Cleaning contractors, farms and plant yards wash grease and dried mud off machinery where there is often no mains power. Cold water at high pressure leaves the grease behind. They need a hot water pressure washer on a skid that makes its own pressure, heat and electricity, and that can be bolted to a trailer or truck bed or hoisted off it.

One person runs it, in rain and on rough tracks, for hours at a time. The crews already carry petrol and diesel. Water comes from a tap or from a separate feed tank. The user sets the temperature, and the fire must go out when the gun is shut. Petrol vapour must not vent untreated. Scale and frost ruin heating coils, so the coil must be replaceable without disturbing the engine or the burner. This is a professional machine of the middle price class: cost matters, but so does repair with ordinary parts.

| Item | Target or limit |
|---|---|
| Volume | 1,000 a year |
| Footprint | at most 1,350 x 1,100 mm |
| Height | at most 1,200 mm |
| Dry mass | at most 270 kg |
| Water at the outlet | at least 13 L/min at 250 bar |
| Temperature rise at full flow | at least 70 K |
| Full heat on one filling | at least 1 h 15 min |
| Tap supply | garden hose, male 3/4-11.5 NH |
| Tank supply | 3/4 inch hose |
| Gun hose | 3/8 inch quick coupler socket |
| Hoisting, tanks full | one hook up to 20 mm thick; no yield at 1.5 times the weight |
| On the bed, tanks full | four M12 bolts; 0.5 g in any direction beyond its own weight |

---

## What the targets ask for

I choose a stock pump of 15.1 L/min at 276 bar. Its water power is 15.1/60,000 m³/s x 27.6 MPa = 6.95 kW. A 13.4 kW petrol engine runs at 52% of its rating for that, which leaves room for pump losses, heat and altitude.

Heating 15.1 L/min by 70 K takes 0.252 kg/s x 4.19 kJ/kgK x 70 K = 74 kW. A 104 kW diesel burner has to put 71% of its heat into the water. It draws 15 A at 12 V; the engine charges 20 A.

Filled, the machine weighs about 241 + 25 (fuel) + 4 (water) = 270 kg, or 2,650 N. I rate the lifting eye at 3,200 N and check it at 4,800 N.

## Engine, fire and fuel in one footprint

| Choice | Taken | Rejected, and why |
|---|---|---|
| Drive | pump on the engine's shaft at 3,400 rpm | Belt to a 1,450 rpm pump: pulleys of 100 and 234 mm, a guard and a tensioner. The slow pump would wear less; I accept that. |
| Heater | upright, fired from below | Lying along the rear: 901 mm with its burner, plus the 384 mm tank tray, makes 1,285 mm. The widest frame allowed has 1,217 mm inside. |
| Burner | under the deck | On top: heat left in the chamber would rise into its electrics after each stop. |
| Coil | two nested helices | One helix of the same length and pitch is about 880 mm high, and the machine about 1,420 mm. |

The engine stands at the front, with the heater at right rear and the tanks at left rear. The deck is 314 mm above the floor. The burner reaches 234 mm below the deck's top, so it ends 80 mm above the floor.

## Twenty-four metres of pipe

The coil is 1/2 inch schedule 80 steel pipe, 21.3 x 3.7 mm. At 276 bar its mean hoop stress is 27.6 x 17.6 / 7.4 = 66 MPa, against a yield of 240 MPa.

The helices have radii of 150 and 117 mm and a pitch of 35 mm. That leaves 13.7 mm between turns, so a TIG torch gets round every butt joint. A closer pitch would hold more pipe, but the joints could not be welded all round after winding. The surface is π x 0.0213 x 24 = 1.6 m².

The flame rises inside the inner helix and meets a fibre target. A sleeve between the helices starts 95 mm above the deck, so the gas must go down, turn under it and rise along the outer helix. It leaves through 18 holes of 30 mm in the baffle, outside the sleeve.

The baffle also carries the coil. It lies on the fire chamber's rim, and slots open at the top let both pipe ends lift out.

## Tying the fire to the trigger

When the gun shuts, trapped pressure opens the unloader and pump pressure falls. A switch that changes over at 25 bar then cuts the burner's fuel valve. A 30 to 99 °C thermostat and a 115 °C manual-reset limiter are in the same circuit. A thermal valve dumps bypass water that overheats.

The relief valve opens at 330 bar. The unloader, pressure switch, probe, hoses, tees and elbows in the pressure line are rated at 350 bar or more. The two pressure hoses may bend to R 90; I lay them at R 100, which is why the pump's tee points 30 degrees up.

## Fuel low down, openings on top

Two moulded tanks stand in a tray that hangs from the engine deck and the rear rail. Each fills to 15.6 L. Diesel at 10 kWh/L gives 156 / 104 = 1.5 h of full fire, slightly less for what the dip tube leaves. Every opening is in the roof, so a broken fitting does not empty a tank. The petrol tank breathes through a roll-over valve and a carbon canister.

## One hook, four bolts

The frame is 63.5 x 2.5 mm tube, with all bends at R 152. Its loops are runners, legs and guard in one.

The hook pulls on a 16 mm pin between cheeks 33 mm apart on centres: 4,800 x 33 / 4 / 402 mm³ = 98 MPa. The hoop, taken as a beam resting on its legs, sees 4,800 x 613 x 517 / 1,130 / 7,030 mm³ = 191 MPa. The pin's 82 mm offset twists it by at most 4,800 x 82 / 14,060 mm³ = 28 MPa, which makes 197 MPa in all. S235 yields at 235 MPa.

I estimate the filled machine's centre of mass at about 60 mm right and 80 mm back of the middle. The right rear foot then takes 0.36 of the load: 0.5 x 2,650 x 0.36 = 477 N upward. A 3 mm floor, taken as a beam hinged at the webs, would see 477 x 149 / 4 / 73.5 mm³ = 242 MPa, just over yield. The feet are therefore of 4 mm sheet: 477 x 148 / 4 / 131 mm³ = 135 MPa. Sideways, the same pull bends a foot's two webs: 477 x 36 / 2 / 176 mm³ = 49 MPa. It lifts no foot unless the centre of mass is over 2 x 353 = 706 mm up, and engine and coil are centred lower. Their welds still need a pull test.

## Making a thousand a year

This volume suits laser cutting, bending and welding in jigs. Only the plastic parts need moulds.

| Pieces | Material and process | What it asks of the shape |
|---|---|---|
| Loops, hoop | S235 tube, mandrel bent, MIG welded | one bend radius, vent holes |
| Rails, decks, feet, shields, tray, panel | S235 sheet, laser, press brake | inside radius of one thickness |
| Casing, chamber, sleeve | 304 sheet, rolled, seam welded | plain cylinders |
| Lid | 304, spun | rounded corners |
| Coil | steel pipe, wound, TIG welded | bevelled ends, torch room |
| Fuel tanks | HDPE, rotationally moulded | large radii, openings cut afterwards |
| Battery box and lid | PP, injection moulded | draft, windows over the catches |
| Unloader block, inlet | brass, machined | parallel threads sealed on rings |
| Coupler plug | 303 stainless, turned | parallel thread sealed on a ring |

Engine, pump, burner, valves, hoses, electrics and fibre linings are bought. The frame is powder coated before any rubber or plastic goes on.

## Building order

1. Weld and coat the frame.
2. Hang the tray, drop in the tanks and clamp them; bolt on the silencer's shield; strap the canister under the deck.
3. Set chamber, liner and casing on the deck; bolt the burner on from below.
4. Weld each helix with its stays, nest them, lower the coil in, and close insulation cap, rope and lid.
5. Mount inlet, manifold, unloader and control panel.
6. Bolt the pump to the engine, then the engine to the deck.
7. Fit the battery, hoses and wiring; test for leaks; set unloader and burner air.

## Check against the brief

| Target | Verdict |
|---|---|
| 1,000 a year, middle price | processes suit the volume; not costed: the parts must be priced before release |
| Footprint, height | met: 1,200 x 957 mm of 1,350 x 1,100, 1,040 mm of 1,200 |
| Dry mass | to be weighed: the parts add up to about 241 kg of 270 |
| 13 L/min at 250 bar | met by rating: 15.1 L/min, unloader set to 276 bar, of which the coil takes about 1 |
| 70 K rise | to be tested; I estimate 80 K |
| 1 h 15 min of full heat | met: over 1.4 h |
| Tap, tank and gun connections | met: NH swivel, 3/4 inch barb, 3/8 inch plug |
| Hoisting | pin and hoop hold by sum, and the slot is 24 mm wide; cheeks, rails, decks, welds and hang angle to be tested by a proof lift |
| On the bed | the most loaded foot holds by sum, at 135 MPa; the feet's welds to be tested by a pull test |
| Coil replacement | met: lid, rope and insulation cap off; coil hose, drain hose and temperature probe undone, and the flow switch's lead once it is in |
| Set temperature, fire out with the gun | thermostat from 30 to 99 °C; the pressure switch cuts the fire, but not if the unloader sticks, until the flow switch is in |
| Petrol vapour | sealed cap and carbon canister are drawn; the canister is listed at 390 cc but has room for only 258 cc as drawn, so it must be drawn larger and its capacity tested |
| Rain, rough tracks | not shown: the panel needs a gasket, and fatigue of coil stays and frame welds must be worked out |

Weak spots, all still open:
- The skid must be raised to take out the burner. The handbook and a label by the burner must say that stands must carry its runners before anyone reaches under it.
- The fillers are near the silencer, so refuelling waits until it is cold. A steel shield between them, 126 mm wide and 33 mm higher than the silencer, keeps splashes off it; fuel spilled from well above the shield can still reach it, so the shield must grow or the fillers move. The shield stands beside the cylinders, not behind them, but the engine's cooling with it has to be tested.
- A torn diesel line can siphon, because it runs below the fuel level; the cock must be shut. An anti-siphon valve must go in at the tank; the burner pump's suction through it has to be tested.
- The burner is enabled by pressure, with no flow switch. One that lets water flow back, so that the relief valve still guards the coil, must go in between the two, in the fuel valve's circuit: if the unloader sticks, pressure stays up while the coil's water stands still and overheats. Its room in the pressure line has to be worked out, and a way for its lead, since the cable gland's four holes are taken.
- The coil is bare steel and has no drain. It must be blown out or filled with antifreeze before frost; the buyer has yet to be asked if that will do.
- The control panel has no gasket. One must go in between its flanges and the deck, followed by a spray test.

The model that follows has no anti-siphon valve, flow switch, panel gasket or burner label yet. All four hold up its release, and so do the larger canister, the larger silencer shield or moved fillers, and the test of the engine's cooling.

design.py (build123d, millimetres) builds the pieces and their assembly, and ends with product, the parts list, where each made piece names the folder of its shop programs. Its other words: bodies: what moves as one, the first standing still; joins: how the copies of a body hold; joints: a tree, each at 0 in the pose drawn; stops: copies that meet at the end of a range; springs: their two ends; cables: drawn only; order: each copy with the way it comes from, and how far; show: about six seconds of the product at work; yearly: how many are made in a year; spec: the ratings, loads, sizes and flows of such a product. Part 1 of 3:

FILE: design.py
"""Hot water pressure washer on a tube skid: 15.1 L/min at 276 bar, petrol engine, 12 V oil burner."""
import math
from collections import namedtuple

from build123d import *


CUT = Mode.SUBTRACT
UP, DOWN, RIGHT, LEFT, BACK, FRONT = (0, 0, 1), (0, 0, -1), (1, 0, 0), (-1, 0, 0), (0, 1, 0), (0, -1, 0)
SIDES = (-1, 1)
ON_BASE = (Align.CENTER, Align.CENTER, Align.MIN)

# Frame
TUBE, BEND_R = 63.5, 152
TUBE_WALL, VENT_D, VENT_AT = 2.5, 4, 100
LEG_X, LEG_Y, HOOP_Y = 565, 445, -40
RUNNER_Z, FRONT_Z, HOOP_Z, REAR_Z = TUBE / 2, 538, 746, 874
COPE_D, COPE_SHORT = TUBE + 0.1, 12
PLATE, SHEET, LIGHT = 3, 2, 1.5
DECK_Z, RAIL_LOW, RAIL_FLANGE, RAIL_SHORT = 314, 184, 66.5, 17
RAIL_TOP = DECK_Z + PLATE
DECK_X, DECK_FRONT, DECK_JOINT, DECK_DEEP = 593, -303, -44, 102
HEATER_DECK_LEFT, HEATER_DECK_DEEP = -25, 60
FOOT_X, FOOT_W, FOOT_T, FOOT_FROM, FOOT_TO, FOOT_HIGH, FOOT_LOW, FOOT_HOLE = 323, 152, 4, 21, 83, 66, 20, 13
EYE_X, EYE_T, EYE_W, EYE_TIP_W, EYE_REACH, EYE_SLOT, EYE_SLOT_FROM = 48, 5, 102, 58, 110, 24, 42
EYE_PIN_D, EYE_PIN_AT, EYE_PIN_PLAY = 16, (82, 13), 0.5
TANK_SHIELD = [(-PLATE / 2, -160), (-PLATE / 2, 38), (-30, 67)]  # middle line from the deck's edge
TANK_SHIELD_Y = (-27, 330)
SILENCER_SHIELD = [(-80, PLATE / 2), (-12, PLATE / 2), (-12, 284)]  # middle line from the top of the tray's flange
SILENCER_SHIELD_X, SHIELD_BOLTS = (-480, -354), [(-460, -68), (-374, -68)]
BATTERY_SHIELD = [(0, 0), (0, 253), (-25, 290)]
BATTERY_SHIELD_X, BATTERY_SHIELD_Y = (264, 528), -24
BATTERY_SHIELD_T, RIB_T, RIB_H, RIB_X = 4, 5, 40, 119
NOZZLE_X, NOZZLE_PITCH, NOZZLES, NOZZLE_D, NOZZLE_Z = 285, 28.5, 5, 19, 237
SWITCH_HOLE, SPARE_HOLES = (-5, -124), [(63, -75), (63, -157)]
STARTER_HOLE, BATTERY_HOLE, PROBE_HOLE, DRAIN_HOLE = (0, -215), (305, -100), (170, 380), (100, 160)
VENT_HOLE, PURGE_HOLE, PETROL_RISER = (-287, -128), (-287, -228), (-315, -228)
DECK_HOLE, CORNER_HOLE = 32, (501, 379)
CLINCH_D, EARTH_BOLT = 8.7, (2, -26)  # M6 self-clinching nuts; the coat is masked under the earth bolt's nut

# Fuel tanks, tray and carbon canister
TANK_L, TANK_W, TANK_H, TANK_R, TANK_WALL = 370, 215, 241, 20, 4
TANK_X, TRAY_Y, TANK_PITCH, TRAY_DEEP = -305, 184, 220, 246
TANK_RIB_X, TANK_RIB_R, TANK_RIB_DEEP = 65, 40, 8
TANK_TOP, CLAMP_Z = DECK_Z - TRAY_DEEP + TANK_H, DECK_Z + SHEET
FILLER, FILLER_D, TOP_PORT, PICKUP, TANK_PORT_D = (-125, 0), 50, (55, 70), (-10, 40), 13
ULLAGE, BARB_Z, COCK_TOP, DIP_L = 24, 28, 38, TANK_H - 8  # the neck reaches down by ULLAGE, which keeps 1.4 L of air over the fuel
BLEED_D, BLEED_AT, STEM_L = 2, TANK_WALL + 2, TANK_WALL + 7  # that air breathes under the roof, by the neck's bleed hole and the roll-over valve's short stem
NECK_D, NECK_PITCH, NECK_THREAD = 57, 4.233, 17  # 2-1/4 inch filler neck, 6 threads an inch
TANKS = [(TANK_X, TRAY_Y + side * TANK_PITCH / 2) for side in SIDES]
TRAY_L, TRAY_W, TRAY_OVER, TRAY_LIP = TANK_L + 10, TANK_PITCH + TANK_W + 8, 532, 45  # room for 1 % of moulding scatter, heat and swell
CLAMP_X, CLAMP_W = -239, 222
VALVE_D, COCK_D, FITTING_ROOM = 24, 16, (10, 16)  # room each way in the clamp's windows: the tray stops even a tank 1 % small first, within 8 and 14
PAD_X, PAD_W, PAD_L, PAD_T = (-102, 88), 16, 400, 10  # foam strips under the clamp, drawn free; the tanks squeeze them to 7
TRAY_BOLTS = [(CLAMP_X + i * 96, TRAY_Y + j * 252) for i in SIDES for j in SIDES]
CANISTER_AT, CANISTER_L, CANISTER_W, STRAP_W, STRAP_SCREW = (-460, -140), 120, 56, 25, 45
STRAP_SCREWS = [(0, side * STRAP_SCREW) for side in SIDES]
STRAP_DRAW = 1  # the strap's feet stand short of the deck, so that its screws draw it tight on the canister
CANISTER_PORT_Y, CANISTER_PORT_Z = 12, 45  # it hangs under the engine deck, which shields it from the silencer

# Heater
HEATER = (320, 203)
WRAP_R, WRAP_T, WRAP_H = 203, 1, 591
SEAM, CHAMBER_SEAM = 155, 60  # where the rolled shells are welded
RING_R, RING_H, RING_T = WRAP_R - WRAP_T - 0.4, 25, 5
CHAMBER_R, CHAMBER_H, SPACER_D, SPACER_L = 192, 566, 12, 9.7
RING_SCREWS = [(a + side * 5, 12) for a in (0, 120, 240) for side in SIDES]  # angle, height
WRAP_SCREWS = [(a, z) for a in (-30, 90, 210) for z in (81, 545)] + [(0, 425)]
LID_SCREWS = [(a, 579) for a in (45, 135, 225, 315)]
OUTLET_Z, PIPE_SLOT = 548, 26
LID_T, LID_R, LID_LOW, LID_SHOULDER, FLUE_R, FLUE_LOW, FLUE_TOP, FLUE_LIP = 1.2, 203.6, 569, 604, 90, 640, 667, 82
LID_LINE = [(FLUE_LIP, FLUE_TOP - LID_T / 2), (FLUE_R, FLUE_TOP - LID_T / 2), (FLUE_R, FLUE_LOW), (LID_R + LID_T / 2, LID_SHOULDER), (LID_R + LID_T / 2, LID_LOW)]
LID_BENDS = (5, 5, 14)
CAP_W, CAP_TOP, CAP_FRONT, CAP_KNEE, CAP_BACK, CAP_EAVE, CAP_LOW = 205, 726, -130, 22, 102, 673, 615
CAN_R, CAN_BORE, CAN_FLOOR, CAN_H, CAN_SLOT, ROOF_HOLE = 189.5, 168, 25, CHAMBER_H, 54, 80
ROPE_D, ROPE_R, ROPE_GAP = 16, 157, 12  # the rope is drawn round; the lid squeezes it by a quarter
BURNER_TUBE, BURNER_FLANGE, BURNER_BOLT, GASKET_T, GASKET_FREE = 102, 150, 60, 3, 4
BURNER_BOLTS = [(i * BURNER_BOLT, j * BURNER_BOLT) for i in SIDES for j in SIDES]

# Coil: 1/2 inch schedule 80 pipe, down the outer helix and up the inner one
# A helix is wound from bars of under 6 m. Its pitch leaves 13.7 between the turns, so that the TIG torch gets all round each bevelled butt joint.
# Each helix is welded and given its stays by itself, before they are nested; the finished coil is tested at 414 bar.
PIPE_D, PIPE_WALL, PIPE_BEVEL, COIL_PITCH, OUTER_BARS, INNER_BARS = 21.3, 3.7, 2, 35, 3, 2
OUTER_R, INNER_R, LEAD_R, CROSS_R, INLET_REACH, OUTLET_REACH, NIPPLE_L = 150, 117, 50, 80, 238, 222, 38
STAY_W, STAY_T, STAY_LOW, STAY_ANGLES = 20, 4, 60, (90, 210, 330)
SLEEVE_R, SLEEVE_T, SLEEVE_LOW, SLEEVE_SLOT = 135, 1.2, 95, 30
SLEEVE_H, SLEEVE_SLOTS = CHAMBER_H - SLEEVE_LOW, [(3, OUTLET_Z - SLEEVE_LOW)]
BAFFLE_R, BAFFLE_HOLE, BAFFLE_HOLES, BAFFLE_HOLE_R, LUG_W, LUG_R, LUG_H = 194, 30, 18, 152, 18, 201.7, 24
TARGET_D, TARGET_H, TARGET_WEB, TARGET_HOLE = 206, 70, 35, 9
INLET_BEND, OUTLET_BEND = (math.degrees(math.acos(LEAD_R / (r + LEAD_R))) for r in (OUTER_R, INNER_R))
CROSS_BEND = math.degrees(math.acos((INNER_R - CROSS_R) / (OUTER_R - CROSS_R)))
CROSS_STRAIGHT = (OUTER_R - CROSS_R) * math.sin(math.radians(CROSS_BEND))
OUTER_TURN = 1670
INNER_TURN = (28 * 360 + INLET_BEND + OUTLET_BEND - CROSS_BEND - OUTER_BARS * OUTER_TURN) / INNER_BARS  # brings the outlet opposite the inlet
OUTER_RISE, INNER_RISE = (turn / 360 * COIL_PITCH for turn in (OUTER_TURN, INNER_TURN))
COIL_LOW = OUTLET_Z - INNER_BARS * INNER_RISE
INLET_Z = COIL_LOW + OUTER_BARS * OUTER_RISE
OUTER_START = 90 + INLET_BEND - OUTER_BARS * OUTER_TURN  # where each helix has its lower end
INNER_START = OUTER_START - CROSS_BEND
PIPE_SLOTS = [(0, OUTLET_Z), (180, INLET_Z)]

# Engine and pump: SAE J609 flange B, 1 inch shaft with a 1/4 inch key
ENGINE, SHAFT_Z = (-151, -75), 153
ENGINE_BOLTS = [(i * 100, y) for i in SIDES for y in (-170, -37)]
ENGINE_FOOT, SHROUD_FACE, SHROUD_BACK, COWL_LOW, CLEANER_LOW = 28, -305, -183, 300, 403
KEY_AT, THROTTLE_AT, CHOKE_AT = (216, -256, 163), (-70, SHROUD_FACE, 340), (62, SHROUD_FACE, 340)
SHAFT_D, SHAFT_L, KEY_W, KEY_FROM, KEY_L, PUMP_FLANGE = 25.4, 75, 6.35, 25, 45, 14
STARTER_STUD, EARTH_STUD, STUD_L, CHOKE_PULL = (150, -140, 86), (92, -100, 62), 16, 15
PUMP_BOLTS, PUMP_BOLT = [(i * 58.4, j * 58.4) for i in SIDES for j in SIDES], (9.525, 1.5875)  # 3/8-16 UNC on a 6.5 inch circle
PUMP_BOLT_L = 31.75
PUMP_Y, PLUNGER_PITCH, HEAD_X, GALLERY_Z = 146, 33, -126, 28

# Control panel
PANEL_X, PANEL_W, PANEL_BACK, PANEL_LOW, CONTROL_Z = 127, 208, -166, 226, 264
WINDOW_W, WINDOW_BACK, WINDOW_LOW = 158, -188, 238
BREAKER_X, TOGGLE_X, LAMP_X, THERMOSTAT_SCREW = -63, -38, (38, 63), 14
PANEL_TOP_SCREWS = [(i * 94, y) for i in SIDES for y in (-282, -175)]
PANEL_FRONT_SCREWS = [(i * 94, z) for i in SIDES for z in (246, 290)]
RELAY_AT, RELAY_SCREW, EARTH_SCREW = (-46, -206), 22, (53, -231)
COVER_W, COVER_DEEP, COVER_GAP, GLAND_D, GLAND_AT = 160, 85, 0.5, 40, (-40, -155, -35)
COVER_Y = (DECK_FRONT + PLATE + COVER_GAP, GLAND_AT[1])
GLAND_AF, GLAND_H, GLAND_THREAD, GLAND_NUT_AF, GLAND_NUT_T = 53, 46, 14, 50, 9.5  # M40 x 1.5
CORD_D, POWER_CORD_D = 7, 10  # a power cord's three leads lie within 8, under a sheath of 1
CORDS = (POWER_CORD_D, CORD_D, CORD_D, POWER_CORD_D)  # supply, pressure switch, capillaries, burner
GLAND_HOLES = [(i * 6, j * 6) for i in SIDES for j in SIDES]  # one hole in the gland's seal for each cord
KNOB_D, KNOB_H, TOGGLE_PIVOT, TOGGLE_TILT = 44, 16, 8, 9

# Battery box for a group U1 battery
BOX_AT, BOX_W, BOX_L, BOX_H, BOX_WALL, BOX_DRAFT = (410, -196), 141, 213, 174, 2.5, 2
BOX_RIB, BOX_BOLTS, BATTERY = 8, [(0, -85), (0, 85)], (131, 196, 155)
BOX_DRAINS, BOX_DRAIN_D = [(side * 55, side * 80) for side in SIDES], 6  # rain from the lid's windows leaves through floor and deck
BELT_W, BELT_T, BATTERY_Z = 25, 1.2, BOX_WALL + BOX_RIB  # the battery's strap, inside the box
CATCH_W, CATCH_Z, CATCH_X, CATCH_BARB = 40, 160, 78, 1.5  # the lid snaps under a ledge on each long side
CATCH_RISE = 1 / math.tan(math.radians(55))  # ledge and barb meet at 55 degrees to the pull
KEEPER_PITCH, KEEPER_PLAY = CATCH_W + 10, 0.2  # a rib of the lid each side of a hook backs the rim from inside
TIE_HOLES = [(side * 102, -17) for side in SIDES]  # spare, for a second strap over the lid
SKIRT, SKIRT_LOW, SKIRT_TOP = (193, 261), 137, 168
RIDGE, RIDGE_Z, SADDLE_W, SADDLE_L, SADDLE_Z = (129, 191), 219, 116, 120, 208
GRIP_W, GRIP_LOW, GRIP_OUT = 50, 94, 11
BOX_GROW = BOX_H * math.tan(math.radians(BOX_DRAFT))

# Plumbing
Pipe = namedtuple("Pipe", "d pitch engage bore body")
PIPES = {"1/4": Pipe(13.7, 1.411, 10, 7, 20), "3/8": Pipe(17.1, 1.411, 11, 10, 25), "1/2": Pipe(21.3, 1.814, 14, 13, 29), "3/4": Pipe(26.7, 1.814, 14, 19, 35),
         "G3/8": Pipe(16.66, 1.337, 11, 10, 25), "G1/2": Pipe(20.96, 1.814, 14, 13, 29)}
# Every NPT thread is on a bought fitting; these taper 1 in 16 and take sealant, but are drawn straight
# The threads of made pieces are parallel, ISO 228, and seal on a ring
Hose = namedtuple("Hose", "outside grip bend")
HOSE = {6: Hose(11, 18, 35), 10: Hose(17, 28, 100), 13: Hose(20, 24, 60), 19: Hose(26, 28, 100)}  # by bore; bend is the radius of the middle line
PUMP_HOSE_RISE = 30  # the pump's tee points up by this angle, so that its hose reaches the unloader in one wide arch
INLET_X, INLET_HIGH, STEM_OUT, STEM_IN, STEM_FLANGE, STEM_FLANGE_T = -95, 239, 60.5, 25, 24, 3
GARDEN_D, GARDEN_PITCH, GARDEN_THREAD, SWIVEL_AF, SWIVEL_L, SWIVEL_FLOOR = 27.3, 2.209, 10, 32, 22, 5.5  # garden hose thread 3/4-11.5 NH, its seat 13.5 deep
CLIP_GROOVE, CLIP_SLOT, CLIP_T, CLIP_AT = 20, 1.3, 1.2, STEM_OUT - SWIVEL_FLOOR - 1.6  # DIN 471 circlip behind the nut
PLUG_AF, PLUG_HEX, PLUG_L, PLUG_D, PLUG_GROOVE, PLUG_BORE = 22, 24, 51, 14, 11.5, 8  # 3/8 inch quick coupler plug
BLOCK_AT, BLOCK, BLOCK_BOLTS, BLOCK_PORT_Z, BLOCK_DEEP = (18, 225), (57, 51, 38), [(-20, 17), (20, -17)], 14, (29, 19)
PORT_DRILL, PORT_TAP, PORT_MOUTH, SEAL_T = 15.3, 16, 17.2, 1.5  # G3/8 ports to ISO 1179-1: 12 of full thread behind the tap's lead, a copper ring
BRACKET_X, BRACKET_L, BRACKET_W, BRACKET_H = -25, 200, 56, 26
MANIFOLD_X, MANIFOLD_Z, U_BOLT_X, U_BOLT_D, U_BOLT_LEG = -27, DECK_Z + BRACKET_H + 18, (-105, -52), 6, 32
U_BOLT_R = (PIPES["3/4"].body + U_BOLT_D) / 2
BYPASS_Z, UNLOADER_TOP, SPRING_L, UNLOADER_STROKE = 26, 62, 75, 3
BULBS, BULB_L = [(6.5, -2), (4, 3.2)], 42  # thermostat's and limiter's: diameter, offset; they lie side by side in the outlet tee's run

# Each fitting's ports: M and F are pipe threads, B a hose barb, C a crimped ferrule.
Port = namedtuple("Port", "kind size way reach root", defaults=[(0, 0, 0)])
M, F, B, C = ((lambda *given, kind=kind: Port(kind, *given)) for kind in "MFBC")
PORTS = {
    "Inlet stem": [M("G1/2", DOWN, STEM_IN)],
    "Inlet barb": [F("G1/2", DOWN, 20), B(13, UP, 30)],
    "Manifold tee": [M("3/4", DOWN, 36), F("3/4", UP, 31), F("3/4", RIGHT, 31)],
    "Ball valve": [F("3/4", DOWN, 31), F("3/4", UP, 31)],
    "Tank feed barb": [M("3/4", DOWN, 21), B(19, UP, 35)],
    "Bypass barb": [M("3/4", DOWN, 21), B(13, UP, 31)],
    "Valve elbow": [M("3/4", DOWN, 36), M("3/4", RIGHT, 36)],
    "Tap elbow": [M("3/4", DOWN, 36), B(13, RIGHT, 44)],
    "Long nipple": [M("3/4", DOWN, 38), M("3/4", UP, 38)],
    "Strainer": [F("3/4", DOWN, 45), F("3/4", UP, 45)],
    "Suction elbow": [M("3/4", DOWN, 36), B(19, RIGHT, 48)],
    "Suction barb": [M("1/2", DOWN, 21), B(19, UP, 35)],
    "Pump head": [F("1/2", BACK, 76, (HEAD_X, PUMP_Y, -GALLERY_Z)), F("3/8", BACK, 76, (HEAD_X, PUMP_Y, GALLERY_Z))],
    "Street tee": [M("3/8", DOWN, 28), F("1/4", UP, 24), F("3/8", RIGHT, 24)],
    "Gauge": [M("1/4", DOWN, 19)],
    "Hose end": [M("3/8", DOWN, 17), C(10, UP, 48)],
    "Unloader block": [F("G3/8", UP, BLOCK[2]), F("G3/8", BACK, BLOCK[1] / 2, (0, 0, BLOCK_PORT_Z))],
    "Reducing nipple": [M("1/2", DOWN, 20), M("3/8", UP, 17)],
    "Adapter": [M("1/2", DOWN, 20), M("G3/8", UP, 16 + SEAL_T)],
    "Unloader": [F("1/2", DOWN, 38), F("1/2", FRONT, 46), F("1/2", BACK, 50), F("1/2", RIGHT, 32, (0, 0, BYPASS_Z)), F("1/2", LEFT, 32, (0, 0, BYPASS_Z))],
    "Tee": [F("3/8", DOWN, 24), F("3/8", UP, 24), F("3/8", RIGHT, 24)],
    "Pressure switch": [M("3/8", DOWN, 80)],
    "Thermal valve": [M("1/2", DOWN, 16)],
    "Easy start valve": [M("G3/8", DOWN, 25 + SEAL_T), B(6, UP, 34)],
    "Bypass tee": [M("1/2", DOWN, 33), F("3/8", RIGHT, 28), F("3/8", LEFT, 28)],
    "Bypass elbow": [M("3/8", DOWN, 28), B(13, RIGHT, 39)],
    "Bleed elbow": [M("3/8", DOWN, 28), B(6, RIGHT, 33)],
    "Street elbow": [M("1/2", DOWN, 33), F("3/8", RIGHT, 28)],
    "Coil nipple": [M("1/2", RIGHT, NIPPLE_L)],
    "Coil elbow": [F("1/2", DOWN, 28), M("3/8", RIGHT, 30)],
    "Relief valve": [M("3/8", DOWN, 38), B(13, UP, 50)],
    "Outlet tee": [F("1/2", DOWN, 28), F("1/2", RIGHT, 28), F("1/2", LEFT, 28)],
    "Probe": [M("1/2", DOWN, 15)],
    "Coupler plug": [F("G3/8", DOWN, 0)],
    **{piece: [B(6, RIGHT, 32, (0, 0, BARB_Z))] for piece in ("Tank elbow", "Roll-over valve", "Fuel cock")},
    "Canister": [*[B(6, RIGHT, CANISTER_L / 2 + 20, (0, side * CANISTER_PORT_Y, CANISTER_PORT_Z)) for side in SIDES],  # tank, purge
                 B(13, LEFT, CANISTER_L / 2 + 10, (0, 0, CANISTER_W / 2))],  # fresh air
    "Engine": [B(6, DOWN, 38, (x - ENGINE[0], y - ENGINE[1], 215)) for x, y in (PETROL_RISER, PURGE_HOLE)],  # fuel pump, purge joint of the intake
    "Burner": [F("1/4", LEFT, 38, (-45, -130, -130)), B(6, DOWN, 58, (-45, -130, -130))],
    "Fuel filter": [M("1/4", DOWN, 100), B(6, UP, 52)],
}


def rod(d, start, way, length, mode=Mode.ADD):
    add(Solid.make_cylinder(d / 2, length, Plane(start, z_dir=way)), mode=mode)


def hexagon(af, start, way, length):
    add(Plane(start, z_dir=way) * Solid.extrude(Face(Wire.make_polygon([Vector(af / math.sqrt(3), 0).rotate(Axis.Z, 60 * k) for k in range(6)])), (0, 0, length)))


def slab(xs, ys, zs, mode=Mode.ADD):
    add(Solid.make_box(xs[1] - xs[0], ys[1] - ys[0], zs[1] - zs[0], Plane((xs[0], ys[0], zs[0]))), mode=mode)


def prism(points, y0, y1, mode=Mode.ADD):
    """An outline (x, z) drawn out from y0 to y1."""
    add(Solid.extrude(Face(Wire.make_polygon([(x, y0, z) for x, z in points])), (0, y1 - y0, 0)), mode=mode)


def both_sides(half):
    return [*half, *[(-x, z) for x, z in reversed(half)]]


def holes(d, spots, z, deep=PLATE):
    for x, y in spots:
        rod(d, (x, y, z), DOWN, deep, CUT)


def radial(angle, z, r):
    """A place on a shell about z, its own z pointing outward."""
    return Rot(0, 0, angle) * Pos(r, 0, z) * Rot(0, 90, 0)


def moved(spots, by):
    return [(x + by[0], y + by[1]) for x, y in spots]


def strip(t, points, radius=None):
    """The section of folded sheet about its middle line; the inside radius is one thickness."""
    with BuildSketch() as section:
        with BuildLine():
            FilletPolyline(*points, radius=radius or 1.5 * t)
        trace(line_width=t)
    return section.sketch


def hat(t, inside, deep, over):
    """The middle line of a channel that hangs from two flanges, whose undersides are at 0."""
    return both_sides([(over / 2, t / 2), ((inside + t) / 2, t / 2), ((inside + t) / 2, t / 2 - deep)])


def tube(points, radius, d, bore):
    with BuildPart() as part:
        with BuildLine() as path:
            FilletPolyline(*points, radius=radius)
        with BuildSketch(Plane(points[0], z_dir=Vector(points[1]) - Vector(points[0]))):
            Circle(d / 2)
            Circle(bore / 2, mode=CUT)
        sweep(path=path.wire())
    return part.part

# Frame: all MIG welded, then powder coated
REAR_PATH = [(0, 0, RUNNER_Z), (LEG_X, 0, RUNNER_Z), (LEG_X, 0, REAR_Z), (0, 0, REAR_Z)]
FRONT_PATH = [(side * LEG_X, y, z) for side in SIDES for y, z in [(HOOP_Y + LEG_Y - COPE_SHORT, FRONT_Z), (0, FRONT_Z), (0, RUNNER_Z)][::-side]]
HOOP_PATH = [(x, 0, z) for x, z in both_sides([(LEG_X, 0), (LEG_X, HOOP_Z - RAIL_TOP)])]


def make_rear_loop_half():
    with BuildPart() as part:
        add(tube(REAR_PATH, BEND_R, TUBE, TUBE - 2 * TUBE_WALL))
        rod(VENT_D, (VENT_AT, 0, RUNNER_Z), DOWN, TUBE, CUT)
    return part.part

def make_front_loop():
    with BuildPart() as part:
        add(tube(FRONT_PATH, BEND_R, TUBE, TUBE - 2 * TUBE_WALL))
        with Locations(FRONT_PATH[0], FRONT_PATH[-1]), Locations((0, COPE_SHORT)):
            Cylinder(COPE_D / 2, 2 * TUBE, mode=CUT)  # coped to the hoop
        rod(VENT_D, (VENT_AT, 0, RUNNER_Z), DOWN, TUBE, CUT)
    return part.part


def make_hoop():
    return tube(HOOP_PATH, BEND_R, TUBE, TUBE - 2 * TUBE_WALL)


def rail(leg, high):
    """A channel along y whose web lies on the outside of two legs at y = +-leg."""
    web, edge, z = (TUBE + PLATE) / 2, TUBE / 2 + PLATE - RAIL_FLANGE, (high - PLATE) / 2
    with BuildPart() as part:
        with BuildSketch(Plane.XZ):
            add(strip(PLATE, [(edge, z), (web, z), (web, -z), (edge, -z)]))
        extrude(amount=leg - RAIL_SHORT, both=True)
        with BuildSketch():
            with Locations((0, -leg), (0, leg)):
                Circle(COPE_D / 2)
                Rectangle(TUBE, COPE_D, align=(Align.MAX, Align.CENTER))
        extrude(amount=high, both=True, mode=CUT)
    return part.part


def make_side_rail():
    with BuildPart() as part:
        add(rail(LEG_Y, RAIL_TOP - RAIL_LOW))
        with Locations((0, HOOP_Y)):
            Hole(VENT_D)  # vents and drains the hoop
    return part.part


def make_rear_rail():
    with BuildPart() as part:
        add(rail(LEG_X, DECK_Z - RAIL_LOW), rotation=(0, 0, 90))
        holes(CLINCH_D, moved(TRAY_BOLTS[1::2], (0, -LEG_Y)), (DECK_Z - RAIL_LOW) / 2)
    return part.part


ON_PANEL_TOP, ON_STRAP, ON_BOX_FLOOR = moved(PANEL_TOP_SCREWS, (PANEL_X, 0)), moved(STRAP_SCREWS, CANISTER_AT), moved(BOX_BOLTS, BOX_AT)
ON_BURNER, ON_BLOCK = moved(BURNER_BOLTS, HEATER), moved(BLOCK_BOLTS, BLOCK_AT)
CLINCHED = {"Rear rail-1": TRAY_BOLTS[1::2], "Engine deck-1": TRAY_BOLTS[::2] + ON_BOX_FLOOR + SHIELD_BOLTS, "Heater deck-1": ON_BLOCK}


def make_engine_deck():
    front, back = DECK_FRONT + PLATE / 2, DECK_JOINT - PLATE / 2
    with BuildPart() as part:
        with BuildSketch(Plane.YZ):
            add(strip(PLATE, [(front, -DECK_DEEP), (front, -PLATE / 2), (back, -PLATE / 2), (back, -DECK_DEEP)]))
        extrude(amount=DECK_X, both=True)
        slab((PANEL_X - WINDOW_W / 2, PANEL_X + WINDOW_W / 2), (DECK_FRONT, WINDOW_BACK), (WINDOW_LOW - DECK_Z, 0), CUT)
        holes(11, moved(ENGINE_BOLTS, ENGINE), 0)
        holes(9, SPARE_HOLES + moved(TIE_HOLES + BOX_DRAINS, BOX_AT), 0)
        holes(DECK_HOLE, [SWITCH_HOLE, STARTER_HOLE, BATTERY_HOLE, VENT_HOLE, PURGE_HOLE], 0)
        holes(6, ON_PANEL_TOP + ON_STRAP, 0)
        holes(CLINCH_D, CLINCHED["Engine deck-1"], 0)
        for d, x, z in [(22, INLET_X, INLET_HIGH), *[(NOZZLE_D, NOZZLE_X + k * NOZZLE_PITCH, NOZZLE_Z) for k in range(NOZZLES)], *[(6, PANEL_X + x, z) for x, z in PANEL_FRONT_SCREWS]]:
            rod(d, (x, DECK_FRONT, z - DECK_Z), BACK, PLATE, CUT)
        rod(DECK_HOLE, (INLET_X, DECK_JOINT, INLET_HIGH - DECK_Z), FRONT, PLATE, CUT)  # for the tap hose
    return part.part


def make_heater_deck():
    front = DECK_JOINT + PLATE / 2
    with BuildPart() as part:
        with BuildSketch(Plane.YZ.offset(HEATER_DECK_LEFT)):
            add(strip(PLATE, [(front, -HEATER_DECK_DEEP), (front, -PLATE / 2), (LEG_Y - TUBE / 2, -PLATE / 2)]))
        extrude(amount=DECK_X - HEATER_DECK_LEFT)
        holes(BURNER_TUBE + 2, [HEATER], 0)
        holes(DECK_HOLE, [CORNER_HOLE, PROBE_HOLE, DRAIN_HOLE], 0)
        holes(CLINCH_D, ON_BLOCK + ON_BURNER, 0)
        holes(6.6, [EARTH_BOLT], 0)
    return part.part


def make_deck_rib():
    """Carries the heater from the heater deck's front flange to the rear rail"""
    with BuildPart() as part:
        slab((0, RIB_T), (DECK_JOINT + PLATE + 0.5, LEG_Y + TUBE / 2 - 0.5), (-RIB_H, 0))
        chamfer(part.edges().filter_by(Axis.X).group_by(Axis.Z)[-1], 6)
    return part.part


def make_foot():
    x = (FOOT_W - FOOT_T) / 2
    with BuildPart() as part:
        with BuildSketch(Plane.XZ):
            add(strip(FOOT_T, both_sides([(x, FOOT_HIGH), (x, FOOT_T / 2)])))
        extrude(amount=-FOOT_TO)
        with BuildSketch(Plane.YZ):
            Polygon((FOOT_FROM, 0), (FOOT_TO, 0), (FOOT_TO, FOOT_LOW), (FOOT_FROM + 8, FOOT_HIGH), (FOOT_FROM, FOOT_HIGH), align=None)
            with Locations((0, RUNNER_Z)):
                Circle(COPE_D / 2, mode=CUT)
        extrude(amount=FOOT_W, both=True, mode=Mode.INTERSECT)
        holes(FOOT_HOLE, [(0, (FOOT_FROM + FOOT_TO) / 2 + 5)], FOOT_T, FOOT_T)  # M12 tie-down bolt
    return part.part


def make_eye_plate():
    with BuildPart() as part:
        with BuildSketch() as outline:
            Polygon(*both_sides([(EYE_W / 2, 0), (EYE_TIP_W / 2 + 6, EYE_REACH)]), align=None)
            with Locations((0, EYE_REACH)):
                SlotOverall(2 * (EYE_REACH - EYE_SLOT_FROM), EYE_SLOT, rotation=90, mode=CUT)
            fillet(outline.vertices().group_by(Axis.Y)[-1], 5)
        extrude(amount=EYE_T)
    return part.part


def make_eye_cheek():
    """Its finger reaches under the hoop and up the front."""
    ring = TUBE / 2 + 10
    with BuildPart() as part:
        with BuildSketch():
            Circle(ring)
            Polygon((0, 0), (ring / 2, -ring * 0.85), (EYE_REACH - 4, -6), (EYE_REACH - 4, TUBE / 2), (0, TUBE / 2), align=None)
            Circle(COPE_D / 2, mode=CUT)
            with Locations((COPE_D / 2, 0)):
                Rectangle(2 * TUBE, TUBE, align=(Align.MAX, Align.MIN), mode=CUT)
            with Locations(EYE_PIN_AT), Locations((0, -EYE_PIN_PLAY / 2)):  # the pin is welded against the top of its hole
                Circle((EYE_PIN_D + EYE_PIN_PLAY) / 2, mode=CUT)
        extrude(amount=EYE_T / 2, both=True)
    return part.part


def make_eye_pin():
    with BuildPart() as part:
        Cylinder(EYE_PIN_D / 2, EYE_SLOT + 2 * EYE_T + 10)
    return part.part


def make_tank_shield():
    with BuildPart() as part:
        with BuildSketch(Plane.XZ):
            add(strip(PLATE, TANK_SHIELD))
        extrude(amount=TANK_SHIELD_Y[0] - TANK_SHIELD_Y[1])
        chamfer(part.edges().filter_by(lambda e: abs(e.length - PLATE) < 0.01).group_by(Axis.Z)[-1], 20)
    return part.part


def make_battery_shield():
    with BuildPart() as part:
        with BuildSketch(Plane.YZ):
            add(strip(BATTERY_SHIELD_T, BATTERY_SHIELD))
        extrude(amount=BATTERY_SHIELD_X[1] - BATTERY_SHIELD_X[0])
    return part.part


def make_silencer_shield():
    """Stands between the fillers and the silencer. It is bolted on, so that the tanks can come out."""
    with BuildPart() as part:
        with BuildSketch(Plane.YZ):
            add(strip(PLATE, SILENCER_SHIELD))
        extrude(amount=SILENCER_SHIELD_X[1] - SILENCER_SHIELD_X[0])
        holes(6.6, moved(SHIELD_BOLTS, (-SILENCER_SHIELD_X[0], 0)), PLATE)
    return part.part


def make_manifold_bracket():
    x = (BRACKET_L - PLATE) / 2
    with BuildPart() as part:
        with BuildSketch(Plane.XZ):
            add(strip(PLATE, both_sides([(x, 0), (x, BRACKET_H - PLATE / 2)])))
        extrude(amount=BRACKET_W / 2, both=True)
        holes(6.6, [(x - BRACKET_X, side * U_BOLT_R) for x in U_BOLT_X for side in SIDES], BRACKET_H)
    return part.part


def make_u_bolt():
    with BuildPart() as part:
        with BuildLine(Plane.YZ) as path:
            Line((-U_BOLT_R, -U_BOLT_LEG), (-U_BOLT_R, 0))
            ThreePointArc((-U_BOLT_R, 0), (0, U_BOLT_R), (U_BOLT_R, 0))
            Line((U_BOLT_R, 0), (U_BOLT_R, -U_BOLT_LEG))
        with BuildSketch(Plane((0, -U_BOLT_R, -U_BOLT_LEG))):
            Circle(U_BOLT_D / 2)
        sweep(path=path.wire())
    return part.part


# Fuel tanks
def make_tank_tray():
    x = (TRAY_L + SHEET) / 2
    with BuildPart() as part:
        with BuildSketch(Plane.YZ):
            add(strip(SHEET, hat(SHEET, TRAY_W, TRAY_DEEP + SHEET, TRAY_OVER)))
        extrude(amount=TRAY_L / 2 - 13, both=True)
        with BuildSketch(Plane.XZ):  # end lips
            add(strip(SHEET, both_sides([(x, TRAY_LIP - TRAY_DEEP), (x, -TRAY_DEEP - SHEET / 2)])))
        extrude(amount=TRAY_W / 2 - 12, both=True)
        holes(6.6, moved(TRAY_BOLTS + SHIELD_BOLTS, (-TANK_X, -TRAY_Y)), SHEET)
    return part.part


def make_tank_clamp():
    with BuildPart() as part:
        with BuildSketch():
            RectangleRounded(CLAMP_W, TRAY_OVER, 10)
            for port, d in [(TOP_PORT, VALVE_D), (PICKUP, COCK_D)]:
                with Locations(*moved(moved(TANKS, port), (-CLAMP_X, -TRAY_Y))):
                    RectangleRounded(d + 2 * FITTING_ROOM[0], d + 2 * FITTING_ROOM[1], d / 2, mode=CUT)
        extrude(amount=PLATE)
        holes(6.6, moved(TRAY_BOLTS, (-CLAMP_X, -TRAY_Y)), PLATE)
    return part.part


def make_tank_pad():
    with BuildPart() as part:
        Box(PAD_W, PAD_L, PAD_T, align=ON_BASE)
    return part.part


def tank_form(inset):
    with BuildPart() as part:
        Box(TANK_L - 2 * inset, TANK_W - 2 * inset, TANK_H - 2 * inset)
        fillet(part.edges(), TANK_R - inset)
        with GridLocations(2 * TANK_RIB_X, TANK_W + 2 * (TANK_RIB_R - TANK_RIB_DEEP), 2, 2):
            Cylinder(TANK_RIB_R + inset, TANK_H, mode=CUT)  # flutes stiffen the sides
    return part.part


def make_fuel_tank():
    with BuildPart() as part:
        add(tank_form(0))
        add(tank_form(TANK_WALL), mode=CUT)
        holes(FILLER_D, [FILLER], TANK_H / 2, TANK_WALL)
        holes(TANK_PORT_D, [TOP_PORT, PICKUP], TANK_H / 2, TANK_WALL)
    return part.part


def make_canister_strap():
    with BuildPart() as part:
        with BuildSketch(Plane.YZ):
            add(strip(LIGHT, [(y, STRAP_DRAW + LIGHT - z) for y, z in hat(LIGHT, CANISTER_W + 0.4, CANISTER_W - STRAP_DRAW, 2 * STRAP_SCREW + 20)]))
        extrude(amount=STRAP_W / 2, both=True)
        holes(5.5, STRAP_SCREWS, STRAP_DRAW + LIGHT)
    return part.part


# Heater
def shell(r, t, high, drilled, slots=(), slot_w=PIPE_SLOT, seam=0):
    """A rolled shell with holes (d, angle, height), and slots down from its rim for the coil's pipes."""
    with BuildPart() as part:
        with Locations(Rot(0, 0, seam)):
            Cylinder(r, high, align=ON_BASE)
            Cylinder(r - t, high, align=ON_BASE, mode=CUT)
        for d, angle, z in drilled:
            with Locations(radial(angle, z, r)):
                Cylinder(d / 2, 4 * t, mode=CUT)
        for angle, z in slots:
            with BuildSketch(Plane(radial(angle, high, r))):
                SlotCenterToCenter(2 * (high - z), slot_w)
            extrude(amount=2 * t + 2, both=True, mode=CUT)
    return part.part


WRAP_HOLES, LID_HOLE = [(6.5, *at) for at in RING_SCREWS + WRAP_SCREWS + LID_SCREWS], 6


def make_seat_ring():
    return shell(RING_R, RING_T, RING_H, [(5, *at) for at in RING_SCREWS])  # M5


def make_wrap():
    return shell(WRAP_R, WRAP_T, WRAP_H, WRAP_HOLES, PIPE_SLOTS)


def make_fire_chamber():
    return shell(CHAMBER_R, WRAP_T, CHAMBER_H, [], PIPE_SLOTS, seam=CHAMBER_SEAM)


def make_spacer():
    with BuildPart() as part:
        Cylinder(SPACER_D / 2, SPACER_L, align=ON_BASE)
        Hole(5 / 2)  # M5
    return part.part


def lid_shell():
    with BuildPart() as part:
        with BuildSketch(Plane.XZ):
            add(strip(LID_T, LID_LINE, LID_BENDS))
        revolve(axis=Axis.Z)
    return part.part


def make_lid():
    with BuildPart() as part:
        add(lid_shell())
        with Locations(*[radial(*at, LID_R) for at in LID_SCREWS]):
            Cylinder(LID_HOLE / 2, 10, mode=CUT)
    return part.part


LID_SLOPE = (FLUE_LOW - LID_SHOULDER) / (LID_R + LID_T / 2 - FLUE_R)


def lid_z(r, off):
    """The height at radius r of a cone that lies off the middle of the lid's sheet."""
    return FLUE_LOW - (r - FLUE_R) * LID_SLOPE + off * math.hypot(1, LID_SLOPE)


def make_rain_cap():
    t, x = LID_T, (CAP_W - LID_T) / 2
    top, back, slope = CAP_TOP - t / 2, CAP_BACK - t / 2, (CAP_TOP - CAP_EAVE) / (CAP_BACK - CAP_KNEE)
    relief, inner = CAP_KNEE - 4, CAP_W / 2 - t

    def seat(a, b):  # where a wall's inner face meets the lid
        return lid_z(math.hypot(a, b), t / 2 + 0.1)
    with BuildPart() as part:
        with BuildSketch(Plane.XZ.offset(-CAP_FRONT)):  # roof and sides
            add(strip(t, both_sides([(x, CAP_LOW), (x, top)])))
        extrude(amount=CAP_FRONT - CAP_BACK)
        with BuildSketch(Plane.YZ):
            with BuildLine():
                Polyline((-63, seat(inner, 63)), (-78, 648), (CAP_FRONT, 674), (CAP_FRONT, CAP_TOP), (relief, CAP_TOP), (relief, CAP_TOP - 4), (CAP_KNEE + 4 / slope, CAP_TOP - 4), (CAP_BACK, CAP_EAVE), (CAP_BACK, seat(inner, CAP_BACK)))
                Spline(*[(y, seat(inner, y)) for y in (CAP_BACK, 75, 50, 25, 0, -30, -63)])
            make_face()
        extrude(amount=CAP_W, both=True, mode=Mode.INTERSECT)
        with BuildSketch(Plane.YZ):  # slope and back, between the sides
            add(strip(t, [(0, top), (CAP_KNEE, top), (back, CAP_EAVE), (back, CAP_LOW)]))
        extrude(amount=inner - t - 0.1, both=True)
        with BuildSketch(Plane.XZ.offset(-CAP_BACK)):
            with BuildLine():
                edge = Spline(*[(k * inner / 4, seat(k * inner / 4, CAP_BACK - t)) for k in range(-4, 5)])
                Polyline(edge @ 0, (-inner, CAP_LOW), (inner, CAP_LOW), edge @ 1)
            make_face()
        extrude(amount=t, mode=CUT)
    return part.part


def pipe_section():
    Circle(PIPE_D / 2)
    Circle(PIPE_D / 2 - PIPE_WALL, mode=CUT)


def bevel(part):
    """Both ends of a pipe, for a full-penetration butt weld."""
    return chamfer([end.outer_wire().edge() for end in part.faces().filter_by(GeomType.PLANE)], PIPE_BEVEL)


def coil_length(r, turn, left):
    """A helix that rises from (r, 0, 0), swept in half turns."""
    count = math.ceil(turn / 180)
    step, rise = turn / count * (-1 if left else 1), turn / count / 360 * COIL_PITCH
    with BuildPart() as half_turn:
        with BuildLine():
            path = Helix(COIL_PITCH, rise, r, lefthand=left)
        with BuildSketch(Plane(path @ 0, z_dir=BACK)):
            pipe_section()
        sweep(is_frenet=True)
    places = [Location((0, 0, k * rise), (0, 0, k * step)) for k in range(count)]
    low, high = half_turn.faces().filter_by(GeomType.PLANE).sort_by(Axis.Z)
    walls = [at * face for at in places for face in half_turn.faces().filter_by(GeomType.PLANE, reverse=True)]
    return bevel(Solid(Shell([low, places[-1] * high, *walls])))


def make_outer_coil():
    return coil_length(OUTER_R, OUTER_TURN, False)


def make_inner_coil():
    return coil_length(INNER_R, INNER_TURN, True)


def coil_pipe(start, heading, straight, radius, bend, solid_d=None):
    with BuildPart() as part:
        with BuildLine() as path:
            line = PolarLine(start, straight, direction=heading)
            JernArc(line @ 1, heading, radius, bend)
        with BuildSketch(Plane(start, z_dir=heading)):
            Circle(solid_d / 2) if solid_d else pipe_section()
        sweep(path=path.wire())
    return part.part


INLET_PIPE, OUTLET_PIPE = (((reach - NIPPLE_L, 0, 0), LEFT, reach - NIPPLE_L - math.sqrt(r * (r + 2 * LEAD_R)), LEAD_R, bend)
                           for reach, r, bend in [(INLET_REACH, OUTER_R, INLET_BEND), (OUTLET_REACH, INNER_R, -OUTLET_BEND)])
CROSSOVER = ((INNER_R, 0, 0), BACK, CROSS_STRAIGHT, CROSS_R, CROSS_BEND)


def make_inlet_pipe():
    return bevel(coil_pipe(*INLET_PIPE))


def make_outlet_pipe():
    return bevel(coil_pipe(*OUTLET_PIPE))


def make_crossover():
    return bevel(coil_pipe(*CROSSOVER))


def make_coil_stay():
    """Hangs a helix from the baffle. It is welded to the outside of each turn, and so cooled by the water."""
    with BuildPart() as part:
        slab((0, STAY_T), (-STAY_W / 2, STAY_W / 2), (STAY_LOW, CHAMBER_H))
    return part.part


def make_gas_sleeve():
    """Hangs free between the helices: the gas has to turn under it, and rise along the whole outer helix."""
    return shell(SLEEVE_R, SLEEVE_T, SLEEVE_H, [], SLEEVE_SLOTS, SLEEVE_SLOT)

def baffle_plate():
    x = LUG_R - PLATE / 2
    with BuildPart() as lug:
        with BuildSketch(Plane.XZ):
            add(strip(PLATE, [(BAFFLE_R - 10, PLATE / 2), (x, PLATE / 2), (x, LUG_H)]))
        extrude(amount=LUG_W / 2, both=True)
    with BuildPart() as part:
        Cylinder(BAFFLE_R, PLATE, align=ON_BASE)
        Hole(TARGET_HOLE / 2)
        with PolarLocations(BAFFLE_HOLE_R, BAFFLE_HOLES, STAY_ANGLES[0] + 180 / BAFFLE_HOLES):
            Hole(BAFFLE_HOLE / 2)
        with Locations(*[Rot(0, 0, angle) for angle, _ in LID_SCREWS]):
            add(lug.part)
    return part.part


LUG_SEATS = [radial(angle, z - CHAMBER_H, LUG_R) for angle, z in LID_SCREWS]

def make_baffle():
    """Carries the coil on the fire chamber's rim, and the lid's screws hold it down by its lugs. The gas leaves by its holes, outside the sleeve."""
    with BuildPart() as part:
        add(baffle_plate())
        with Locations(*LUG_SEATS):
            Cylinder(5 / 2, 3 * PLATE, mode=CUT)  # M5
    return part.part


# Control box
PANEL_HOLES = [(10.2, BREAKER_X), (12.2, TOGGLE_X), (10, 0), (4.5, -THERMOSTAT_SCREW), (4.5, THERMOSTAT_SCREW), *[(8.2, x) for x in LAMP_X]]
PANEL_PART_SCREWS = [*moved([(-RELAY_SCREW, 0), (RELAY_SCREW, 0)], RELAY_AT), EARTH_SCREW]


def make_control_panel():
    front = DECK_FRONT - SHEET / 2
    with BuildPart() as part:
        with BuildSketch(Plane.YZ):
            add(strip(SHEET, [(front, PANEL_LOW - DECK_Z), (front, SHEET / 2), (PANEL_BACK, SHEET / 2)]))
        extrude(amount=PANEL_W / 2, both=True)
        fillet(part.edges().filter_by(Axis.Y).group_by(Axis.Z)[0] + part.edges().filter_by(Axis.Z).group_by(Axis.Y)[-1], 4)
        holes(5.5, PANEL_TOP_SCREWS + PANEL_PART_SCREWS, SHEET)
        for d, x, z in [*[(d, x, CONTROL_Z) for d, x in PANEL_HOLES], *[(5.8, *at) for at in PANEL_FRONT_SCREWS]]:
            rod(d, (x, DECK_FRONT, z - DECK_Z), FRONT, SHEET, CUT)
    return part.part


def make_control_cover():
    """The deck and its front flange close it; the reliefs in the rear corners drain it."""
    (front, rear), floor, back, bend = COVER_Y, LIGHT / 2 - COVER_DEEP, COVER_Y[1] - LIGHT / 2, 2 * LIGHT
    with BuildPart() as part:
        with BuildSketch(Plane.XZ.offset(-front)):
            add(strip(LIGHT, hat(LIGHT, COVER_W, COVER_DEEP, PANEL_W + 4)))
        extrude(amount=front - rear)
        slab((-PANEL_W, PANEL_W), (front, front + PLATE), (-bend, LIGHT), CUT)  # clears the deck's bend
        slab((-PANEL_W, PANEL_W), (rear - bend - 1, rear), (-COVER_DEEP, bend + 1 - COVER_DEEP), CUT)
        with BuildSketch(Plane.YZ):
            add(strip(LIGHT, [(rear - bend - 1, floor), (back, floor), (back, LIGHT - COVER_GAP)]))
        extrude(amount=COVER_W / 2 - LIGHT - 1, both=True)
        slab((COVER_GAP - COVER_W / 2, COVER_W / 2 - COVER_GAP), (rear - LIGHT, rear), (bend + 1 - COVER_DEEP, LIGHT - COVER_GAP))
        rod(GLAND_D + 0.2, GLAND_AT, FRONT, LIGHT, CUT)
        holes(5.5, PANEL_TOP_SCREWS, LIGHT)
    return part.part


# Battery box
def frustum(*levels):
    """A ruled solid through rectangles (width, length, height)."""
    return Solid.make_loft([Wire.make_rect(w, l, Plane.XY.offset(z)) for w, l, z in levels], ruled=True)


def box_form(inset):
    with BuildPart() as part:
        with BuildSketch():
            RectangleRounded(BOX_W - 2 * inset, BOX_L - 2 * inset, 6 - inset)
        extrude(amount=BOX_H, taper=-BOX_DRAFT)
        split(bisect_by=Plane.XY.offset(inset))
    return part.part


def on_long_sides(outline):
    """An outline (x, z) on both long sides, as wide as a catch, with draft."""
    with BuildPart() as part:
        for side in SIDES:
            prism([(side * x, z) for x, z in outline], -CATCH_W, CATCH_W)
        add(frustum((SKIRT[0], CATCH_W, SKIRT_LOW), (SKIRT[0], CATCH_W + 3, RIDGE_Z)), mode=Mode.INTERSECT)
    return part.part


def box_outside():
    return box_form(0) + on_long_sides([(CATCH_X - 2.5, CATCH_Z - 2.5 * CATCH_RISE), (CATCH_X, CATCH_Z), (CATCH_X + 0.2, BOX_H), (CATCH_X - 2.5, BOX_H)])


def make_battery_box():
    with BuildPart() as part:
        add(box_outside())
        add(box_form(BOX_WALL), mode=CUT)
        with Locations((0, 0, BOX_WALL)), GridLocations(BOX_W / 2, 0, 2, 1):  # the battery stands clear of the screws
            add(frustum((2, BOX_L - 30, 0), (1.6, BOX_L - 31, BOX_RIB)))
        holes(6.6, BOX_BOLTS, BOX_WALL)
        holes(BOX_DRAIN_D, BOX_DRAINS, BOX_WALL)
    return part.part


def box_lid_form(inset):
    """A skirt, a low saddle and a ridge at each end."""
    skirt = [(SKIRT[0] - 2 * inset, SKIRT[1] - 2 * inset, SKIRT_LOW), (SKIRT[0] - 2 * inset - 1.5, SKIRT[1] - 2 * inset - 1.5, SKIRT_TOP - inset / 4)]
    with BuildPart() as part:
        add(frustum(*skirt, (RIDGE[0] - 1.2 * inset, RIDGE[1] - 1.2 * inset, RIDGE_Z - inset)))
        add(frustum((2 * SKIRT[0], SADDLE_L - 4 + 2 * inset, SKIRT_TOP - inset / 4), (2 * SKIRT[0], SADDLE_L + 2 * inset, RIDGE_Z)), mode=CUT)
        add(frustum(*skirt, (SADDLE_W - 1.2 * inset, RIDGE[1] - 1.2 * inset, SADDLE_Z - inset)))
    return part.part


def below_skirt():
    return frustum((SKIRT[0] + 5, SKIRT[1] + 5, GRIP_LOW), (*SKIRT, SKIRT_LOW))


def grip_form(inset):
    """Both grips, right through the lid."""
    return frustum((GRIP_W - 2 * inset + 1.6, SKIRT[1] + 2 * (GRIP_OUT - inset), GRIP_LOW), (GRIP_W - 2 * inset, SKIRT[1] + 4 - 2 * inset, SKIRT_LOW + 3))


# A hook's inner face and the back of its barb; its lead-in is 25 degrees. The lid goes on with about 30 N and comes off with about 60 N
HOOK_LINE = [(CATCH_X + 0.8, BOX_H + 20), *[(CATCH_X + x, CATCH_Z + x * CATCH_RISE - 0.1) for x in (0.2, -CATCH_BARB)]]

KEEPER_X = BOX_W / 2 + BOX_GROW - BOX_WALL - KEEPER_PLAY
# A keeper's lead-in draws out a wall that is bowed in by up to 3
KEEPER_LINE = [(KEEPER_X - 25, SADDLE_Z), (KEEPER_X - 5, BOX_H - 7), (KEEPER_X - 4.6, BOX_H - 12), (KEEPER_X - 3.2, BOX_H - 12), (KEEPER_X - 0.2, BOX_H - 5), (KEEPER_X, BOX_H),
               (SKIRT[0] / 2, BOX_H), (SKIRT[0] / 2, SADDLE_Z)]


def catch_windows():
    """Over each barb, for the mould's steel; they also vent the battery."""
    return on_long_sides([*HOOK_LINE, (CATCH_X - 2, HOOK_LINE[-1][1]), (CATCH_X - 2.6, HOOK_LINE[0][1])])


def make_battery_lid():
    rim = (BOX_W + 2 * BOX_GROW + 0.6, BOX_L + 2 * BOX_GROW + 0.6)
    with BuildPart() as ribs:  # they sit on the box's rim and carry the grips
        with GridLocations(0, 100, 1, 2):
            add(frustum((SKIRT[0], 1.4, SKIRT_TOP), (SKIRT[0], 2.4, RIDGE_Z)))
        with GridLocations(GRIP_W - 1.8, 0, 2, 1):
            add(frustum((1.2, 2 * SKIRT[1], GRIP_LOW), (3.5, 2 * SKIRT[1], RIDGE_Z)))
        add(frustum(*[(rim[0] + more, rim[1] + more, z) for more, z in [(3, GRIP_LOW), (0, BOX_H), (-10, BOX_H + 0.01), (-12, RIDGE_Z)]]), mode=CUT)
        add(box_lid_form(BOX_WALL / 2) + below_skirt(), mode=Mode.INTERSECT)
    with BuildPart() as keepers:
        for side in SIDES:
            prism([(side * x, z) for x, z in KEEPER_LINE], -KEEPER_PITCH, KEEPER_PITCH)
        with GridLocations(0, KEEPER_PITCH, 1, 2):
            add(frustum((SKIRT[0], 1.2, SKIRT_LOW), (SKIRT[0], 2.6, RIDGE_Z)), mode=Mode.INTERSECT)
        add(box_lid_form(BOX_WALL / 2), mode=Mode.INTERSECT)
    with BuildPart() as part:
        add(grip_form(0))
        add([grip_form(BOX_WALL), below_skirt()], mode=CUT)
        add(box_lid_form(0))
        add(box_lid_form(BOX_WALL), mode=CUT)
        add([ribs.part, keepers.part])
        hook = [*HOOK_LINE, (CATCH_X + 1.2, CATCH_Z - 7), (CATCH_X + 2.5, CATCH_Z - 7), (CATCH_X + 3.3, HOOK_LINE[0][1])]
        add(on_long_sides(hook) & box_lid_form(BOX_WALL / 2))
        add(catch_windows(), mode=CUT)
    return part.part


# Turned and milled fittings
def make_inlet_stem():
    """Passes through the deck between two nuts; z = 0 is the deck's face, and the inner end is G1/2 and seals on its face."""
    pipe = PIPES["G1/2"]
    with BuildPart() as part:
        rod(pipe.d, (0, 0, -STEM_IN), UP, STEM_IN + STEM_OUT)
        chamfer(part.edges().sort_by(Axis.Z)[0], 1.5)
        rod(pipe.d, (0, 0, CLIP_AT), UP, CLIP_SLOT, CUT)
        rod(CLIP_GROOVE, (0, 0, CLIP_AT), UP, CLIP_SLOT)
        rod(STEM_FLANGE, (0, 0, STEM_OUT), UP, STEM_FLANGE_T)
        Hole(pipe.bore / 2)
    return part.part


def make_swivel_nut():
    """Takes a garden hose's male end, 3/4-11.5 NH, and draws it onto the washer."""
    with BuildPart() as part:
        hexagon(SWIVEL_AF, (0, 0, 0), UP, SWIVEL_L)
        rod(GARDEN_D, (0, 0, SWIVEL_FLOOR), UP, SWIVEL_L, CUT)
        Hole(PIPES["G1/2"].d / 2 + 0.1)
    return part.part


PLUG_LINE = [(PLUG_D / 2 - 1, PLUG_L), (PLUG_D / 2, PLUG_L - 1), (PLUG_D / 2, PLUG_L - 11), (PLUG_GROOVE / 2, PLUG_L - 13.5), (PLUG_GROOVE / 2, PLUG_L - 16),
             (PLUG_D / 2, PLUG_L - 17.5), (PLUG_D / 2, PLUG_HEX + 2), (PLUG_AF / 2 - 1, PLUG_HEX + 2), (PLUG_AF / 2 + 3, PLUG_HEX - 2)]
PLUG_DRILL = 19


def tapped_port(drilled):
    """A G3/8 port about z, from 0 upward, with its drill's point."""
    with BuildPart() as part:
        Cylinder(PIPES["G3/8"].d / 2, PORT_TAP, align=ON_BASE)
        Cone(PORT_MOUTH / 2, 0, PORT_MOUTH / 2, align=ON_BASE)
        Cylinder(PORT_DRILL / 2, drilled, align=ON_BASE)
        with Locations((0, 0, drilled)):
            Cone(PORT_DRILL / 2, 0, PORT_DRILL / 2 / math.tan(math.radians(59)), align=ON_BASE)
    return part.part


def make_coupler_plug():
    with BuildPart() as part:
        hexagon(PLUG_AF, (0, 0, 0), UP, PLUG_L)
        with BuildSketch(Plane.XZ):
            Polygon((0, PLUG_L), *PLUG_LINE, (PLUG_LINE[-1][0], 0), (0, 0), align=None)
        revolve(axis=Axis.Z, mode=Mode.INTERSECT)
        add(tapped_port(PLUG_DRILL), mode=CUT)
        Hole(PLUG_BORE / 2)
    return part.part


def make_unloader_block():
    with BuildPart() as part:
        Box(*BLOCK, align=ON_BASE)
        for port, drilled in zip(PORTS["Unloader block"], BLOCK_DEEP):
            with Locations(Plane(tip(port), z_dir=-Vector(port.way))):
                add(tapped_port(drilled), mode=CUT)
        holes(6.6, BLOCK_BOLTS, BLOCK[2], BLOCK[2])
    return part.part


# Bought fittings and valves
def tip(port):
    return Vector(port.root) + Vector(port.way) * port.reach
